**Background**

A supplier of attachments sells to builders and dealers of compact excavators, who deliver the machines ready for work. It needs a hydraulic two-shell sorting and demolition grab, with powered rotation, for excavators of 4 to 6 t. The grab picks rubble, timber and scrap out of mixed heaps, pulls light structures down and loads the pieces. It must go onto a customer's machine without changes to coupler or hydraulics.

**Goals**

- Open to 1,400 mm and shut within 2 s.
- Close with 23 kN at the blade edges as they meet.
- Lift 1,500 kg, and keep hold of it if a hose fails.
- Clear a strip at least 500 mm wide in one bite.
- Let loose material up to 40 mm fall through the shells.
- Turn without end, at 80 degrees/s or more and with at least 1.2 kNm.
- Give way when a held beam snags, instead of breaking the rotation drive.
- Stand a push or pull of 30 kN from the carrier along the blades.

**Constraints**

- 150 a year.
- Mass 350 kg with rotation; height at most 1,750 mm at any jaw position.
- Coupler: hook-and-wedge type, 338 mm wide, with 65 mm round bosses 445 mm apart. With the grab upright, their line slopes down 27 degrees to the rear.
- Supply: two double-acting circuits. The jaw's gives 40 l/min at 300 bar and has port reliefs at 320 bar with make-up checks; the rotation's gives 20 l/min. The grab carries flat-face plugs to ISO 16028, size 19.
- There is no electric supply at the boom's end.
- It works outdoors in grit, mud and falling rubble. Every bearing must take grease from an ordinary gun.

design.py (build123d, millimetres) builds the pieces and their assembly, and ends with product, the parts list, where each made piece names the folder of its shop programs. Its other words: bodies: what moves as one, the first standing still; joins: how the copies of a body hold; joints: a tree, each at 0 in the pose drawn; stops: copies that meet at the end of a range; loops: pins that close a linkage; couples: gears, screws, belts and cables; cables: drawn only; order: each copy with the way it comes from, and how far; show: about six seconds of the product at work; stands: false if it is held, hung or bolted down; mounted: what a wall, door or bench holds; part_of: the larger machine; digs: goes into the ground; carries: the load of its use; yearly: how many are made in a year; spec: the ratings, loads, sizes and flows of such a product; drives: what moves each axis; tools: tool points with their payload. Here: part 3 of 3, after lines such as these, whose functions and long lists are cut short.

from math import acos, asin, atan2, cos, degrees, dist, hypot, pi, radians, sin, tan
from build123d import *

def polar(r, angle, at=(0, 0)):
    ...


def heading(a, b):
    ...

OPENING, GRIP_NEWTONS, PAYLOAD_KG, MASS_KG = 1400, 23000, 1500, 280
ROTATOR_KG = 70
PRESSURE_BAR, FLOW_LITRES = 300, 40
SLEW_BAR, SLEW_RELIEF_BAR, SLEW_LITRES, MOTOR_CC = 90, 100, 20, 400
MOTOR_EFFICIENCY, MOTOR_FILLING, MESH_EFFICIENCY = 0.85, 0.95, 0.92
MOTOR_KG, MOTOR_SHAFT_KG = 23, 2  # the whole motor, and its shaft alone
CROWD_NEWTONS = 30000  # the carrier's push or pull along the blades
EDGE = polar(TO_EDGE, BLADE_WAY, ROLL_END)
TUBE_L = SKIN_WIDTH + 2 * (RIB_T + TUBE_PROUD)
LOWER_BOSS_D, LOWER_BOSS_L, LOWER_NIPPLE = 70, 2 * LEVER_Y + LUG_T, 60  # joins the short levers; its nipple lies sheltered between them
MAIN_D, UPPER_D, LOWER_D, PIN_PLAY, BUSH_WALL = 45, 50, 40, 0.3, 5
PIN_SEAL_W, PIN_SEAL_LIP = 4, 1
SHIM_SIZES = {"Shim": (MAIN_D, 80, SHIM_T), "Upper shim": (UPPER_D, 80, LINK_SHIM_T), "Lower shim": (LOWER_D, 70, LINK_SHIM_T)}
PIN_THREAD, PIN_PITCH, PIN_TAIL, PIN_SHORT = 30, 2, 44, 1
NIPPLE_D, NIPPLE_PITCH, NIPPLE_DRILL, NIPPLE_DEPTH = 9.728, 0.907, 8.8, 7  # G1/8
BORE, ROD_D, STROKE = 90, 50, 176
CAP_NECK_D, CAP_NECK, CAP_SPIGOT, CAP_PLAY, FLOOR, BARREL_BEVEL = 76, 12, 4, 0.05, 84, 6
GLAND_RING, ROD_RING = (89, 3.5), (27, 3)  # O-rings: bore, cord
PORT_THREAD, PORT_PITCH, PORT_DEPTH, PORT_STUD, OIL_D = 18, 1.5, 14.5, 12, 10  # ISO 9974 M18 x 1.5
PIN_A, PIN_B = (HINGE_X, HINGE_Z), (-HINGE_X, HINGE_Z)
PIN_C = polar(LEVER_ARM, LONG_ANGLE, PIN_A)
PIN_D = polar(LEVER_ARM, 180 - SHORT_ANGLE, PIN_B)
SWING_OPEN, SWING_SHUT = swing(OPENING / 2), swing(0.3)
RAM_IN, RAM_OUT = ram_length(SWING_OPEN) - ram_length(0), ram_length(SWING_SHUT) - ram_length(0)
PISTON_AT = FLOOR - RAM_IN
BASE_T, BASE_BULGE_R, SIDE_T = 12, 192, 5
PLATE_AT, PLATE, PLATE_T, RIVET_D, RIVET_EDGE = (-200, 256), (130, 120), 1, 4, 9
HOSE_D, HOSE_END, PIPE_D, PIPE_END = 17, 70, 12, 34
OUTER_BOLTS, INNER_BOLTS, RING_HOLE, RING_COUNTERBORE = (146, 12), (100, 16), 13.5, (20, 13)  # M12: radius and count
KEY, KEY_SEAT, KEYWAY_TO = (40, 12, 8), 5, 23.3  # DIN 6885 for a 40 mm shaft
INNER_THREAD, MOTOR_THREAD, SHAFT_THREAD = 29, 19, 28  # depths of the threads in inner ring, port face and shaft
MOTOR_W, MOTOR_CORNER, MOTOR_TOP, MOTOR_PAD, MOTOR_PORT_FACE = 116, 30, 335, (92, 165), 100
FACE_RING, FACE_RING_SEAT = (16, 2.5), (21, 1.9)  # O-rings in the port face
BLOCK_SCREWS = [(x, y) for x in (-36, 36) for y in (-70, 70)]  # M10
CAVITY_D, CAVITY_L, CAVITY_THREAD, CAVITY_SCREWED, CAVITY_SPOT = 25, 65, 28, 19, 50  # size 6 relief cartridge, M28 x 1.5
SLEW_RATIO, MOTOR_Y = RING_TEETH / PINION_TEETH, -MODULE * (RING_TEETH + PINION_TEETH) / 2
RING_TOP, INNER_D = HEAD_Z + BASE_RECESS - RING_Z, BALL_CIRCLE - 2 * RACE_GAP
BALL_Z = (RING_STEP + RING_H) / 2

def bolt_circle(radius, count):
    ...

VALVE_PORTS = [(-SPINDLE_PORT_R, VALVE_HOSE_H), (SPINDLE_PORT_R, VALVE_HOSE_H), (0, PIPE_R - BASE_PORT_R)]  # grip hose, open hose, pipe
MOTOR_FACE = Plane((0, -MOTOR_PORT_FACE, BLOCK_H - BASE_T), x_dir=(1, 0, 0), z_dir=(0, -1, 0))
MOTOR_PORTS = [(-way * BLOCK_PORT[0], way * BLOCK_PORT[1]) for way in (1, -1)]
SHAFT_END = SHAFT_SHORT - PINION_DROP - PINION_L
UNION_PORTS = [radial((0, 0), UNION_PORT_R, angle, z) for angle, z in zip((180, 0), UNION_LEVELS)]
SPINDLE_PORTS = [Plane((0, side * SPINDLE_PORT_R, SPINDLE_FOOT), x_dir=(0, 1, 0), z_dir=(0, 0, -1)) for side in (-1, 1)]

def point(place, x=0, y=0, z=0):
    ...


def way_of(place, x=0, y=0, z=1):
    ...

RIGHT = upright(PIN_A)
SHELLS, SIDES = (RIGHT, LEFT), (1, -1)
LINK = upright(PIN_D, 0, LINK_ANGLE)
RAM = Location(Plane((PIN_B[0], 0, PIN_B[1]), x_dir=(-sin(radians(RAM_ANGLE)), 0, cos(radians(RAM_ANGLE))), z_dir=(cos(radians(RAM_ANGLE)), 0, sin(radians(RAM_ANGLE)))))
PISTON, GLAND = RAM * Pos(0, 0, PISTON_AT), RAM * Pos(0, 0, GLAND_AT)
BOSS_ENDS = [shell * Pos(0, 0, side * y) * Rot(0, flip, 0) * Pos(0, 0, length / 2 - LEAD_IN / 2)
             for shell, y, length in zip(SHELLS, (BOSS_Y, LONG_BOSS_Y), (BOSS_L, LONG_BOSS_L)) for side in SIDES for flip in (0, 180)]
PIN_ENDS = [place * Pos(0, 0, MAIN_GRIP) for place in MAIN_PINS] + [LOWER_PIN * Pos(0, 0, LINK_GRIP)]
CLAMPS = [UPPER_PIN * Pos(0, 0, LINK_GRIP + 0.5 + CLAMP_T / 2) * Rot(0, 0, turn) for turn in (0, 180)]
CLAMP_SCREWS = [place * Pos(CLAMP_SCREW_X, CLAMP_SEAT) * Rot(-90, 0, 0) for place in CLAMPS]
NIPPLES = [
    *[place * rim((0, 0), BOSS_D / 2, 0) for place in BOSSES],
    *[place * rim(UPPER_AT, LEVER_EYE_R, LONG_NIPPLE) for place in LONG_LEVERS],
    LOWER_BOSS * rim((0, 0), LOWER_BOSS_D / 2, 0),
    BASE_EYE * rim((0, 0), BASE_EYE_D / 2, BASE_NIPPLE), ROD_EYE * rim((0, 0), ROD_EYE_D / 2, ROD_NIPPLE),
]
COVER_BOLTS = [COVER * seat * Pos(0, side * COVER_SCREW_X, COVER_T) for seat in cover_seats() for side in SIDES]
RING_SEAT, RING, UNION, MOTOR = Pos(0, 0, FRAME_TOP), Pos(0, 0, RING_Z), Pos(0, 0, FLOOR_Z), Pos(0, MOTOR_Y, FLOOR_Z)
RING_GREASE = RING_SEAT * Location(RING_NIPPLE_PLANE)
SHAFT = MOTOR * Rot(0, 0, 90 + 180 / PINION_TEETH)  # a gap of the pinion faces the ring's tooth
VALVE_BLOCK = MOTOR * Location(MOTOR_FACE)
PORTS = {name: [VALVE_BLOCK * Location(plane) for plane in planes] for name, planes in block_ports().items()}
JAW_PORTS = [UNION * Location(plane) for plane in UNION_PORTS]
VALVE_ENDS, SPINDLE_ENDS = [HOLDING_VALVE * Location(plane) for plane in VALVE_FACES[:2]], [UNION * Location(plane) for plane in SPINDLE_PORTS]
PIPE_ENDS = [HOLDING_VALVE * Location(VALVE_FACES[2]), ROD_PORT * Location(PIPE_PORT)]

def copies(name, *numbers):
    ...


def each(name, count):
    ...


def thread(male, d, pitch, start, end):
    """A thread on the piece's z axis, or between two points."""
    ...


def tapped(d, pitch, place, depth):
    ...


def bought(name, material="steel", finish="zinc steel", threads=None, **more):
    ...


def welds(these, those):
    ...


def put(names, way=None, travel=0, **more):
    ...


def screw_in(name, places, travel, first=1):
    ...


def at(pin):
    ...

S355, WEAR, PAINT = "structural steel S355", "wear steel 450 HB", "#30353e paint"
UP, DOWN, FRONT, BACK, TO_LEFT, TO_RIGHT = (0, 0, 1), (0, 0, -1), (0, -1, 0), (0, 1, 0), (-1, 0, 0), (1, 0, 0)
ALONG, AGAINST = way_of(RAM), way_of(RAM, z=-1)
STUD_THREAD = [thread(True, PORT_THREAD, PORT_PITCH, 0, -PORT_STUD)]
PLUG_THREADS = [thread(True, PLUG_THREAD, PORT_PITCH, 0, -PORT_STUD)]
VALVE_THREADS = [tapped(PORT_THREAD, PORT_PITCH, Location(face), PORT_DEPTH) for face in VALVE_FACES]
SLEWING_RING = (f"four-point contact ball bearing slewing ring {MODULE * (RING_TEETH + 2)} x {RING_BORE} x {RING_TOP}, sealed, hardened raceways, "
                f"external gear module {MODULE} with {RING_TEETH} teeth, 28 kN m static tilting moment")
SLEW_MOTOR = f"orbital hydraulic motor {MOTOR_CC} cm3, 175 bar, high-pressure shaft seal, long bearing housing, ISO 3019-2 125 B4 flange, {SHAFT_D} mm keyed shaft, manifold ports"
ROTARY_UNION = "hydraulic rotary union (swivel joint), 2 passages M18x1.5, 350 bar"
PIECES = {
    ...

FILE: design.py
    "Pin seal": bought(f"pin dust seal {MAIN_D} x {MAIN_D + 2 * BUSH_WALL} x {PIN_SEAL_W}", "TPU", "black rubber"),
    **{name: bought("hardened pivot shim washer {} x {} x {}".format(*sizes), finish="blackened steel") for name, sizes in SHIM_SIZES.items()},
    "Slewing ring outer race": bought(SLEWING_RING, finish="steel"),
    "Slewing ring inner race": bought(SLEWING_RING, finish="steel", threads=[tapped(12, 1.75, Pos(x, y, RING_TOP), INNER_THREAD) for x, y in bolt_circle(*INNER_BOLTS)]),
    "Slew motor": bought(SLEW_MOTOR, "cast iron", PAINT, [tapped(10, 1.5, Location(MOTOR_FACE) * Pos(x, y), MOTOR_THREAD) for x, y in BLOCK_SCREWS],
                         grams=1000 * (MOTOR_KG - MOTOR_SHAFT_KG)),
    "Slew motor shaft": bought(SLEW_MOTOR, finish="steel", threads=[thread(False, 12, 1.75, SHAFT_END, SHAFT_END + SHAFT_THREAD)], grams=1000 * MOTOR_SHAFT_KG),
    "Key": bought("parallel key DIN 6885 A {1} x {2} x {0}".format(*KEY), finish="steel"),
    "Rotary union housing": bought(ROTARY_UNION, "ductile iron", PAINT, [tapped(PORT_THREAD, PORT_PITCH, Location(plane), PORT_DEPTH) for plane in UNION_PORTS]),
    "Rotary union spindle": bought(ROTARY_UNION, threads=[tapped(PORT_THREAD, PORT_PITCH, Location(plane), PORT_DEPTH) for plane in SPINDLE_PORTS]),
    "Nipple cap": bought("grease nipple cap for DIN 71412", "LDPE", "#c0281e plastic"),
    "Port O-ring": {"bought": "ORING {}x{}".format(*FACE_RING), "material": "rubber NBR"},
    # The slewing ring's screws are class 10.9, tightened to 130 N m with thread-locking compound
    **{f"{name} screw": {"bought": f"ISO4762 {size}", "finish": "blackened steel"} for name, size in (
        ("Outer ring", "M12x50"), ("Inner ring", "M12x45"), ("Motor", "M12x30"), ("Block", "M10x80"), ("Union", "M10x25"))},
    "Cover bolt": {"bought": "ISO4017 M12x20", "finish": "blackened steel"},
    **{f"{name} washer": bought(f"wedge-locking washer pair DIN 25201 M{size}", finish="blackened steel") for name, size in (("Block", 10), ("Union", 10), ("Motor", 12), ("Cover", 12))},
    # These three go in with thread-locking compound
    "Clamp screw": {"bought": "ISO4762 M8x30"},
    "Gland lock screw": {"bought": "ISO4026 M6x6"},
    "Piston lock screw": {"bought": "ISO4026 M8x12"},
    "Rivet": {"bought": f"RIVET {RIVET_D}x{SIDE_T + PLATE_T}"},
    "Castle nut": bought("castle nut DIN 935 M30x2", threads=[thread(False, PIN_THREAD, PIN_PITCH, 0, 24)]),
    "Disc spring": bought("disc spring DIN 2093 63 x 31 x 2.5", "spring steel", "blackened steel"),
    "Split pin": bought("split pin ISO 1234 6.3 x 63", set=True),
    "Grease nipple": bought("grease nipple DIN 71412 A G1/8", threads=[thread(True, NIPPLE_D, NIPPLE_PITCH, 0, 1 - NIPPLE_DEPTH)]),
    "Piston seal": bought("double-acting piston seal 90 x 74.5 x 6.3, 400 bar", "TPU", "blue plastic"),
    "Rod seal": bought("rod seal U-cup 50 x 60 x 8, 400 bar", "TPU", "blue plastic"),
    "Wiper": bought("rod wiper seal ISO 6195-A 50 x 58 x 5/8", "TPU", "black rubber"),
    "Piston guide ring": bought("split guide ring 90 x 85 x 15", "phenolic laminate", "brown plastic"),
    "Rod guide ring": bought("split guide ring 50 x 55 x 15", "phenolic laminate", "brown plastic"),
    "Backup ring": bought("backup ring 95 x 89.4 x 1.3, 90 Shore", "rubber NBR", "black rubber"),
    "Gland O-ring": {"bought": "ORING {}x{}".format(*GLAND_RING), "material": "rubber NBR"},
    "Rod O-ring": {"bought": "ORING {}x{}".format(*ROD_RING), "material": "rubber NBR"},
    "Coupling": bought("hydraulic quick coupling plug ISO 16028 size 19 on an M18x1.5 stud connector, 330 bar", finish=PAINT, threads=STUD_THREAD),
    # Hose ends come crimped on their hoses, and a union nut joins each end to its stud; each is one body here
    "Hose end": bought("hydraulic hose end 12S with M18x1.5 stud connector, 400 bar", finish="blackened steel", threads=STUD_THREAD),
    "Pipe end": bought("hydraulic cutting-ring stud connector ISO 8434-1 12S M18x1.5, 630 bar", finish="blackened steel", threads=STUD_THREAD),
    "Relief valve": bought(f"pressure relief cartridge, size 6, M28x1.5, set to {SLEW_RELIEF_BAR} bar, 50 l/min", finish=PAINT,
                           threads=[thread(True, CAVITY_THREAD, PORT_PITCH, 0, 3 - CAVITY_SCREWED)]),
    "Holding valve": bought("counterbalance load-holding valve for closed centre, banjo bolt M18x1.5, through port for the rod side, pilot ratio 4.25, set to 350 bar, 60 l/min", finish=PAINT,
                            threads=STUD_THREAD + VALVE_THREADS),
    "Port plug": bought("sealing plug DIN 910 M14x1.5", threads=PLUG_THREADS),
}


def shell_parts(n):
    """Shell n: skin, tube, blade, and its ribs and supports in pairs."""
    pair = (2 * n - 1, 2 * n)
    return f"Skin-{n}", f"Cross tube-{n}", f"Blade-{n}", copies("Rib", *pair), copies("Support", *pair)


def shell_body(n, *own):
    skin, cross_tube, blade, ribs, supports = shell_parts(n)
    return [skin, cross_tube, blade, *ribs, *supports, *own, *copies("Shim", 2 * n - 1, 2 * n),
            *[f"{name}-{n}" for name in ("Keeper", "Main pin", "Pin head", "Disc spring", "Castle nut", "Split pin")]]


def shell_joins(n, lever):
    skin, cross_tube, blade, ribs, supports = shell_parts(n)
    return [*welds([skin], [cross_tube, blade]), *welds(ribs, [skin, cross_tube, blade]), *welds(supports + each(lever, 2), [skin, cross_tube]),
            [f"Keeper-{n}", supports[n - 1], "weld"]]


def shell_steps(n, levers):
    """Levers and supports are welded on a dummy pin with spacers, which keeps them in line and apart."""
    skin, cross_tube, blade, ribs, supports = shell_parts(n)
    shell = SHELLS[n - 1]
    outward = [way_of(shell, z=side) for side in SIDES]
    return [
        put(skin), put(cross_tube, way_of(shell, -1, -1, 0), 120), put(blade, way_of(shell, 1, 0, 0), 60),
        *[put(name, way, TUBE_L / 2 + LOWER_BOSS_L) for names in (levers, supports) for name, way in zip(names, outward)],
        *[put(name, way, 40) for name, way in zip(ribs, outward)], put(f"Keeper-{n}", FRONT, 30),
    ]


def pin_steps(pin, n):
    """A pin goes in from the front; spring, nut and split pin follow at the back."""
    return [put("@" + pin, FRONT, 480), put(f"Disc spring-{n}", BACK, 60), put(f"Castle nut-{n}", BACK, 60), put(f"Split pin-{n}", way_of(PIN_ENDS[n - 1], 0, -1, 0), 70)]


def side_bosses(n):
    """The bosses of the front (1) or rear (2) side of the frame."""
    return [f"Frame boss-{n}", f"Long boss-{3 - n}"]


def side_webs(n):
    return copies("End web", n, 5 - n)


PIN_NAMES = ["Main pin-1", "Main pin-2", "Upper pin-1", "Lower pin-1"]
BOSS_NAMES = [*each("Frame boss", 2), *each("Long boss", 2)]
CHEEKS, FLOOR_WEBS = ["Right cheek-1", "Left cheek-1"], ["Floor web-1", "Rear floor web-1"]

# MAG welds: groove welds at barrel, rod and pin heads, a butt seam in the gear guard, fillets elsewhere, from both sides where they can be reached.
# The weld fills the rod's groove to the full 50 mm and is tempered. The beads are not drawn
JOINS = [
    *welds(["Ring seat-1"], ["Top plate-1", "Union driver-1"]), ["Nipple cap-1", "Grease nipple-10", "snap"],
    *welds(["Head base-1"], ["Head side-1", "Plated side-1", "Front wall-1", *FLOOR_WEBS, "Gear guard-1"]),
    *welds(["Floor ring-1"], ["Head base-1", *FLOOR_WEBS]),
    *welds(["Head side-1", "Plated side-1"], ["Front wall-1", *FLOOR_WEBS]),
    *welds(["Right cheek-1"], ["Plated side-1", "Handle-1"]), *welds(["Left cheek-1"], ["Head side-1", "Handle-2"]),
    *welds(CHEEKS, ["Front wall-1", "Rear floor web-1", *each("Cover bar", 2)]),
    *welds(each("Frame side", 2), ["Top plate-1", "Belly plate-1"]),
    *[join for n in (1, 2) for join in welds([f"Frame side-{n}", f"Tie bar-{n}"], side_bosses(n))],
    *[[f"{name} bush-{n}", f"{name} boss-{n}", "press"] for name in ("Frame", "Long") for n in (1, 2)],
    *[join for n in (1, 2) for join in welds(side_webs(n), [f"Frame side-{n}", "Top plate-1"])],
    *[[web, name, "weld"] for web, name in zip(each("End web", 4), BOSS_NAMES)],
    *[[seal, BOSS_NAMES[k // 2], "press"] for k, seal in enumerate(each("Pin seal", 8))],
    *shell_joins(1, "Long lever"), *[[f"Upper bush-{n}", f"Long lever-{n}", "press"] for n in (1, 2)],
    *shell_joins(2, "Short lever"), *welds(["Lower boss-1"], each("Short lever", 2)), *[[name, "Lower boss-1", "press"] for name in each("Lower bush", 2)],
    *welds(["Link tie-1"], each("Link bar", 2)), *welds(["Link bar-1"], copies("Keeper", 3, 4)),
    *[[name, f"Pin head-{n}", "weld"] for n, name in enumerate(PIN_NAMES, 1)],
    ["Rod guide ring-1", "Gland-1", "snap"], ["Piston guide ring-1", "Piston-1", "snap"],
    *[[name, "Upper pin-1", "clamp"] for name in each("Clamp half", 2)],
    *welds(["Base cap-1"], ["Base eye-1", "Barrel-1"]), ["Barrel-1", "Rod port block-1", "weld"],
    *[[name, "Base eye-1", "press"] for name in each("Base bush", 2)],
    ["Rod-1", "Rod eye-1", "weld"], ["Rod bush-1", "Rod eye-1", "press"],
]

ORDER = [
    *[{"group": name, "steps": [put(name), put(f"Pin head-{n}", FRONT, 20)]} for n, name in enumerate(PIN_NAMES, 1)],
    # Two mandrels hold the bosses in line while the frame is welded; their seats are then honed in line
    *[{"group": f"side {n}", "steps": [put(f"Frame side-{n}"), put(side_bosses(n), inward, 40), put(side_webs(n), inward, 80), put(f"Tie bar-{n}", inward, 60)]}
      for n, inward in ((1, BACK), (2, FRONT))],
    put("Belly plate-1"), put("@side 1", UP, 60), put("@side 2", UP, 60), put("Top plate-1", UP, 40), put("Ring seat-1", UP, 30), put("Union driver-1", UP, 40),
    put(["Frame bush-1", "Long bush-2"], FRONT, 110), put(["Frame bush-2", "Long bush-1"], BACK, 110),
    *screw_in("Pin seal", BOSS_ENDS, 15), *screw_in("Grease nipple", NIPPLES[:4], 20),
    {"group": "barrel", "steps": [
        put("Barrel-1"), put("Rod port block-1", way_of(RAM, 1, 0, 0), 30), put("Base cap-1", AGAINST, 30), put("Base eye-1", AGAINST, 30),
        put("Base bush-1", FRONT, 50), put("Base bush-2", BACK, 50), *screw_in("Grease nipple", NIPPLES[7:8], 20, 8),
    ]},
    {"group": "gland", "steps": [
        put("Gland-1"), put("Rod seal-1", ALONG, 50), put("Wiper-1", ALONG, 20), put("Rod guide ring-1", AGAINST, 30),
        put("Backup ring-1", AGAINST, 40), put("Gland O-ring-1", AGAINST, 40),
    ]},
    {"group": "rod", "steps": [
        put("Rod-1"), put("Rod eye-1", ALONG, 30), put("Rod bush-1", FRONT, 90), *screw_in("Grease nipple", NIPPLES[8:], 20, 9),
        put("@gland", AGAINST, 350), put("Rod O-ring-1", AGAINST, 70), put("Piston-1", AGAINST, 80),
        put("Piston lock screw-1", way_of(RAM, 1, 0, 0), 40), put("Piston guide ring-1", AGAINST, 40), put("Piston seal-1", ALONG, 30),
    ]},
    {"group": "cylinder", "steps": [
        put("@barrel"), put("@rod", ALONG, 340), put("Gland lock screw-1", way_of(RAM, 1, 0, 0), 20), *screw_in("Pipe end", PIPE_ENDS[1:], 20, 2),
    ]},
    {"group": "link", "steps": [
        put("Link bar-2"), put("Link tie-1", FRONT, 30), put("Link bar-1", FRONT, 30), put(copies("Keeper", 3, 4), FRONT, 30),
    ]},
    {"group": "right shell", "steps": [
        *shell_steps(1, each("Long lever", 2)), put("Upper bush-1", FRONT, 30), put("Upper bush-2", BACK, 30), *screw_in("Grease nipple", NIPPLES[4:6], 20, 5),
    ]},
    {"group": "short levers", "steps": [put("Lower boss-1"), put("Short lever-1", BACK, 30), put("Short lever-2", FRONT, 30)]},
    {"group": "left shell", "steps": [
        *shell_steps(2, ["@short levers"]), put("Lower bush-1", BACK, 50), put("Lower bush-2", FRONT, 50), *screw_in("Grease nipple", NIPPLES[6:7], 20, 7),
    ]},
    {"group": "works", "steps": [
        put("@right shell"), put("@cylinder", TO_LEFT, 200), put("@link", way_of(LINK, -1, 0, 0), 600), put(each("Upper shim", 2), UP, 100),
        put("@Upper pin-1", FRONT, 200), *[put(f"Clamp half-{n}", way_of(place, 0, 1, 0), 50) for n, place in enumerate(CLAMPS, 1)],
        *screw_in("Clamp screw", CLAMP_SCREWS, 60),
    ]},
    put("@works", path=[[135, 0, 55], [15, 0, 40], [260, 0, 0], [60, 0, 110], [400, 0, 0]]),
    put(copies("Shim", 1, 2), DOWN, 100), *pin_steps("Main pin-1", 1),
    put("@left shell", TO_LEFT, 300), put(copies("Shim", 3, 4), DOWN, 100), *pin_steps("Main pin-2", 2),
    put(each("Lower shim", 2), DOWN, 100), *pin_steps("Lower pin-1", 3),
    # The valve's body is slid onto the pipe before its banjo bolt goes in; the two are one body here
    {"group": "valve", "steps": [put("Holding valve-1"), *screw_in("Pipe end", PIPE_ENDS[:1], 20), *screw_in("Hose end", VALVE_ENDS, 20)]},
    put("@valve", path=[way_of(RAM, 20, 0, 0), [-300, 0, 30]]),
    put("Grease nipple-10", way_of(RING_GREASE), 60), put("Nipple cap-1", way_of(RING_GREASE), 60),
    put(["Slewing ring outer race-1", "Slewing ring inner race-1"], UP, 130), put(each("Outer ring screw", OUTER_BOLTS[1]), UP, 70),
    # The cheeks are welded on a coupler gauge, to which their wedge faces are dressed
    {"group": "head", "steps": [
        put("Head base-1"), put("Gear guard-1", DOWN, 30),
        put(["Head side-1", "Plated side-1"], UP, 30), put(FLOOR_WEBS, UP, 30), put("Floor ring-1", UP, 300), put("Front wall-1", FRONT, 80),
        put("Right cheek-1", TO_RIGHT, 80), put(each("Cover bar", 2), TO_LEFT, 60), put("Left cheek-1", TO_LEFT, 80),
        put("Handle-1", TO_RIGHT, 30), put("Handle-2", TO_LEFT, 30), put("Data plate-1", TO_RIGHT, 30), put(each("Rivet", 4), TO_RIGHT, 20),
    ]},
    put("@head", UP, 140), put(each("Inner ring screw", INNER_BOLTS[1]), UP, 600),
    {"group": "union", "steps": [
        put(["Rotary union housing-1", "Rotary union spindle-1"]), *screw_in("Hose end", SPINDLE_ENDS, 60, 3), *screw_in("Coupling", JAW_PORTS, 20, 3),
    ]},
    put("@union", UP, 600), put(each("Union washer", 2), UP, 30), put(each("Union screw", 2), UP, 40),
    # The teeth get open-gear grease before the motor goes in
    {"group": "motor", "steps": [
        put(["Slew motor-1", "Slew motor shaft-1"]), put("Key-1", way_of(SHAFT, 1, 0, 0), 20), put("Pinion-1", DOWN, 60), put("End washer-1", DOWN, 20),
        put("Motor washer-5", DOWN, 20), put("Motor screw-5", DOWN, 40),
    ]},
    put("@motor", UP, 650), put(each("Motor washer", 4), UP, 600), put(each("Motor screw", 4), UP, 600), put(each("Port O-ring", 2), FRONT, 20),
    {"group": "valve block", "steps": [
        put("Valve block-1"), put(each("Coupling", 2), FRONT, 20),
        *screw_in("Relief valve", PORTS["relief"], 70), *screw_in("Port plug", PORTS["gauge"] + PORTS["riser"], 20),
    ]},
    put("@valve block", FRONT, 120), put(each("Block washer", 4), FRONT, 60), put(each("Block screw", 4), FRONT, 120),
    put("Cover-1", UP, 400), *screw_in("Cover washer", COVER_BOLTS, 20), *screw_in("Cover bolt", COVER_BOLTS, 30),
]


def hose_stop(body, place, way=1, length=HOSE_END):
    return [body, point(place, z=length), way_of(place, z=way)]


OIL_WAYS = [
    *[(point(port, z=HOSE_END), point(end, z=HOSE_END - 5)) for port, end in zip(JAW_PORTS, SPINDLE_ENDS)],
    (point(VALVE_ENDS[0], z=HOSE_END - 5), point(RAM, BORE / 3, 0, (FLOOR + PISTON_AT) / 2)),
    (point(VALVE_ENDS[1], z=HOSE_END - 5), point(PIPE_ENDS[0], z=PIPE_END - 5)), (point(PIPE_ENDS[1], z=PIPE_END - 5), point(GLAND, BORE / 2 - 10, 0, -20)),
]
MOTOR_WAYS = [(point(port, z=HOSE_END), point(VALVE_BLOCK, x, y, -MOTOR_PORT_FACE / 3)) for port, (x, y) in zip(PORTS["line"], MOTOR_PORTS)]
SLEW_NM_A_BAR = MOTOR_CC / (20 * pi) * MOTOR_EFFICIENCY * SLEW_RATIO * MESH_EFFICIENCY
SLEW_SPEED = SLEW_LITRES * 1000 / MOTOR_CC * MOTOR_FILLING * 6 / SLEW_RATIO
RAM_NEWTONS = PRESSURE_BAR / 10 * pi * BORE ** 2 / 4
RAM_SPEED = FLOW_LITRES * 1e6 / 60 / (pi * BORE ** 2 / 4)

product = {
    "name": "Sorting and demolition grab 460ND with rotator for 4 to 6 t excavators",
    "yearly": 150,
    "pieces": PIECES,
    "bodies": {
        "head": ["Head base-1"],
        "pinion": ["Pinion-1", "Slew motor shaft-1", "Key-1", "End washer-1", "Motor washer-5", "Motor screw-5"],
        "frame": ["Top plate-1", "Belly plate-1", *each("Frame side", 2), *each("Tie bar", 2), *each("End web", 4), *BOSS_NAMES, *each("Frame bush", 2), *each("Long bush", 2),
                  *each("Pin seal", 8), *each("Grease nipple", 4), "Ring seat-1", "Grease nipple-10", "Nipple cap-1", "Slewing ring outer race-1",
                  *each("Outer ring screw", OUTER_BOLTS[1]), "Union driver-1", "Rotary union spindle-1", *copies("Hose end", 3, 4)],
        "right shell": shell_body(1, *each("Long lever", 2), *each("Upper bush", 2), *copies("Grease nipple", 5, 6)),
        "left shell": shell_body(2, *each("Short lever", 2), "Lower boss-1", *each("Lower bush", 2), "Grease nipple-7"),
        "link": [*each("Link bar", 2), "Link tie-1", *copies("Keeper", 3, 4), "Upper pin-1", "Lower pin-1", *copies("Pin head", 3, 4), *each("Clamp half", 2),
                 *each("Clamp screw", 2), *each("Upper shim", 2), *each("Lower shim", 2), "Disc spring-3", "Castle nut-3", "Split pin-3"],
        "barrel": ["Barrel-1", "Base cap-1", "Base eye-1", *each("Base bush", 2), "Grease nipple-8", "Holding valve-1", "Rod port block-1", *each("Hose end", 2), *each("Pipe end", 2),
                   "Gland-1", "Rod guide ring-1", "Rod seal-1", "Wiper-1", "Gland O-ring-1", "Backup ring-1", "Gland lock screw-1"],
        "rod": ["Rod-1", "Rod eye-1", "Rod bush-1", "Grease nipple-9", "Piston-1", "Piston guide ring-1", "Piston seal-1", "Rod O-ring-1", "Piston lock screw-1"],
    },
    "joins": JOINS,

    "joints": [
        {"name": "slew", "type": "hinge", "on": "head", "moves": "frame", "at": point(RING, z=BALL_Z), "axis": UP},
        {"name": "pinion", "type": "hinge", "on": "head", "moves": "pinion", "at": point(MOTOR), "axis": UP},
        {"name": "right shell", "type": "hinge", "on": "frame", "moves": "right shell", "at": at(PIN_A), "axis": BACK},
        {"name": "left shell", "type": "hinge", "on": "frame", "moves": "left shell", "at": at(PIN_B), "axis": FRONT},
        # The base eye turns on the left main pin, which its tab keys to the left shell
        {"name": "barrel", "type": "hinge", "on": "left shell", "moves": "barrel", "at": at(PIN_B), "axis": BACK},
        {"name": "stroke", "type": "slide", "on": "barrel", "moves": "rod", "at": point(GLAND), "axis": ALONG, "range": [RAM_IN, RAM_OUT]},
        {"name": "link", "type": "hinge", "on": "right shell", "moves": "link", "at": at(PIN_C), "axis": BACK},
    ],
    "loops": [
        {"between": ["rod", "link"], "at": at(PIN_C), "axis": BACK},
        {"between": ["link", "left shell"], "at": at(PIN_D), "axis": BACK},
    ],
    "couples": [{"follows": "pinion", "drive": "slew", "ratio": -SLEW_RATIO, "between": ["Pinion-1", "Slewing ring outer race-1"]}],
    "stops": [
        {"joint": "stroke", "at": RAM_IN, "between": ["Piston-1", "Base cap-1"]},
        {"joint": "stroke", "at": RAM_OUT, "between": each("Blade", 2)},
    ],
    "drives": [
        {"joint": "slew", "by": ["Slew motor-1", "Slew motor shaft-1"], "rated": round(SLEW_BAR * SLEW_NM_A_BAR), "peak": round(SLEW_RELIEF_BAR * SLEW_NM_A_BAR), "speed": round(SLEW_SPEED)},
        # Force and speed of closing; opening gives 132 kN at 150 mm/s
        {"joint": "stroke", "by": ["Barrel-1", "Piston-1"], "rated": round(RAM_NEWTONS), "peak": round(RAM_NEWTONS), "speed": round(RAM_SPEED)},
    ],
    # Both shells share the payload
    "tools": [{"on": "Blade-1", "at": point(RIGHT, *EDGE), "payload_kg": PAYLOAD_KG}],
    # Supply: two double-acting auxiliary circuits of the carrier, whose valves and safety lever stop jaw and rotator. No electrics.
    # Rotator, 20 l/min: both front couplings, valve block, motor. Trapped oil holds the grab; two relief valves across the lines let it yield at 100 bar.
    # Jaw, 40 l/min at 300 bar, with port reliefs at 320 bar and make-up checks; its hoses come in through the slots in the head's sides.
    # Grip line: left coupling, rotary union, 3/8 in hose, holding valve, base cap. Open line: right coupling, rotary union, 3/8 in hose, holding valve, pipe, rod port block.
    # The holding valve locks the oil in the cylinder, whatever hose fails, until the open line lifts it.
    # Jaws that are prised open spill through it at 350 bar to the carrier's port relief; back pressure doesn't add to that.
    # Both hoses start at the union's spindle, which turns with the frame, so the grab turns without end.
    # They are EN 857 2SC, 330 bar, 280 mm long between their ferrules; each makes one plane bend to the valve, near the cylinder's pivot.
    # The pipe is 12 x 2 steel, EN 10305-4, cut to fit.
    "cables": [
        *[{"d": HOSE_D, "finish": "black rubber", "through": [hose_stop("frame", upper), ["barrel", [-35, y, 659], [-0.6, 0, -0.75]], hose_stop("barrel", lower, -1)]}
          for upper, lower, (y, _) in zip(SPINDLE_ENDS, VALVE_ENDS, VALVE_PORTS)],
        {"d": PIPE_D, "finish": "zinc steel", "through": [hose_stop("barrel", PIPE_ENDS[0], 1, PIPE_END), hose_stop("barrel", PIPE_ENDS[1], -1, PIPE_END)]},
    ],
    "order": ORDER,
    "show": [
        {"move": {"stroke": RAM_IN}, "seconds": 0.4}, {"move": {"slew": 90}, "seconds": 1.1}, {"move": {"stroke": RAM_OUT}, "seconds": 1.7},
        {"move": {"slew": 360}, "seconds": 3}, {"move": {"stroke": 0}, "seconds": 1.1},
    ],
    "stands": False,  # at work it hangs on the coupler; parked, it stands open on its blades
    "mounted": CHEEKS,
    "part_of": "excavator",
    "digs": [*each("Blade", 2), *each("Skin", 2), *each("Rib", 4)],
    "carries": [{"on": each("Blade", 2), "newtons": PAYLOAD_KG * 9.81}],
    "spec": {
        "grams": (MASS_KG + ROTATOR_KG) * 1000,
        "work": [{"drive": "stroke", "by": "fluid", "out": "right shell", "travel": SWING_SHUT - SWING_OPEN, "newtons": GRIP_NEWTONS * hypot(*EDGE), "rated": round(RAM_NEWTONS)}],
        "loads": [{"in": "Barrel-1", "bar": PRESSURE_BAR}, {"in": "Valve block-1", "bar": PRESSURE_BAR},
                  # In use both blades bear the closing force at once, and it closes inside the frame; here each bears it alone
                  *[{"on": f"Blade-{n}", "newtons": GRIP_NEWTONS, "at": point(shell, *EDGE), "way": way_of(shell, *polar(1, heading((0, 0), EDGE) + 90), 0)}
                    for n, shell in enumerate(SHELLS, 1)],
                  *[{"on": f"Blade-{n}", "newtons": CROWD_NEWTONS / 2, "at": point(shell, *EDGE), "way": BACK} for n, shell in enumerate(SHELLS, 1)]],
        "flows": [{"of": "oil", "bar": bar, "in": inlet, "out": outlet, "bore": OIL_D - 2}
                  for bar, ways in ((PRESSURE_BAR, OIL_WAYS), (SLEW_RELIEF_BAR, MOTOR_WAYS)) for inlet, outlet in ways],
    },
}
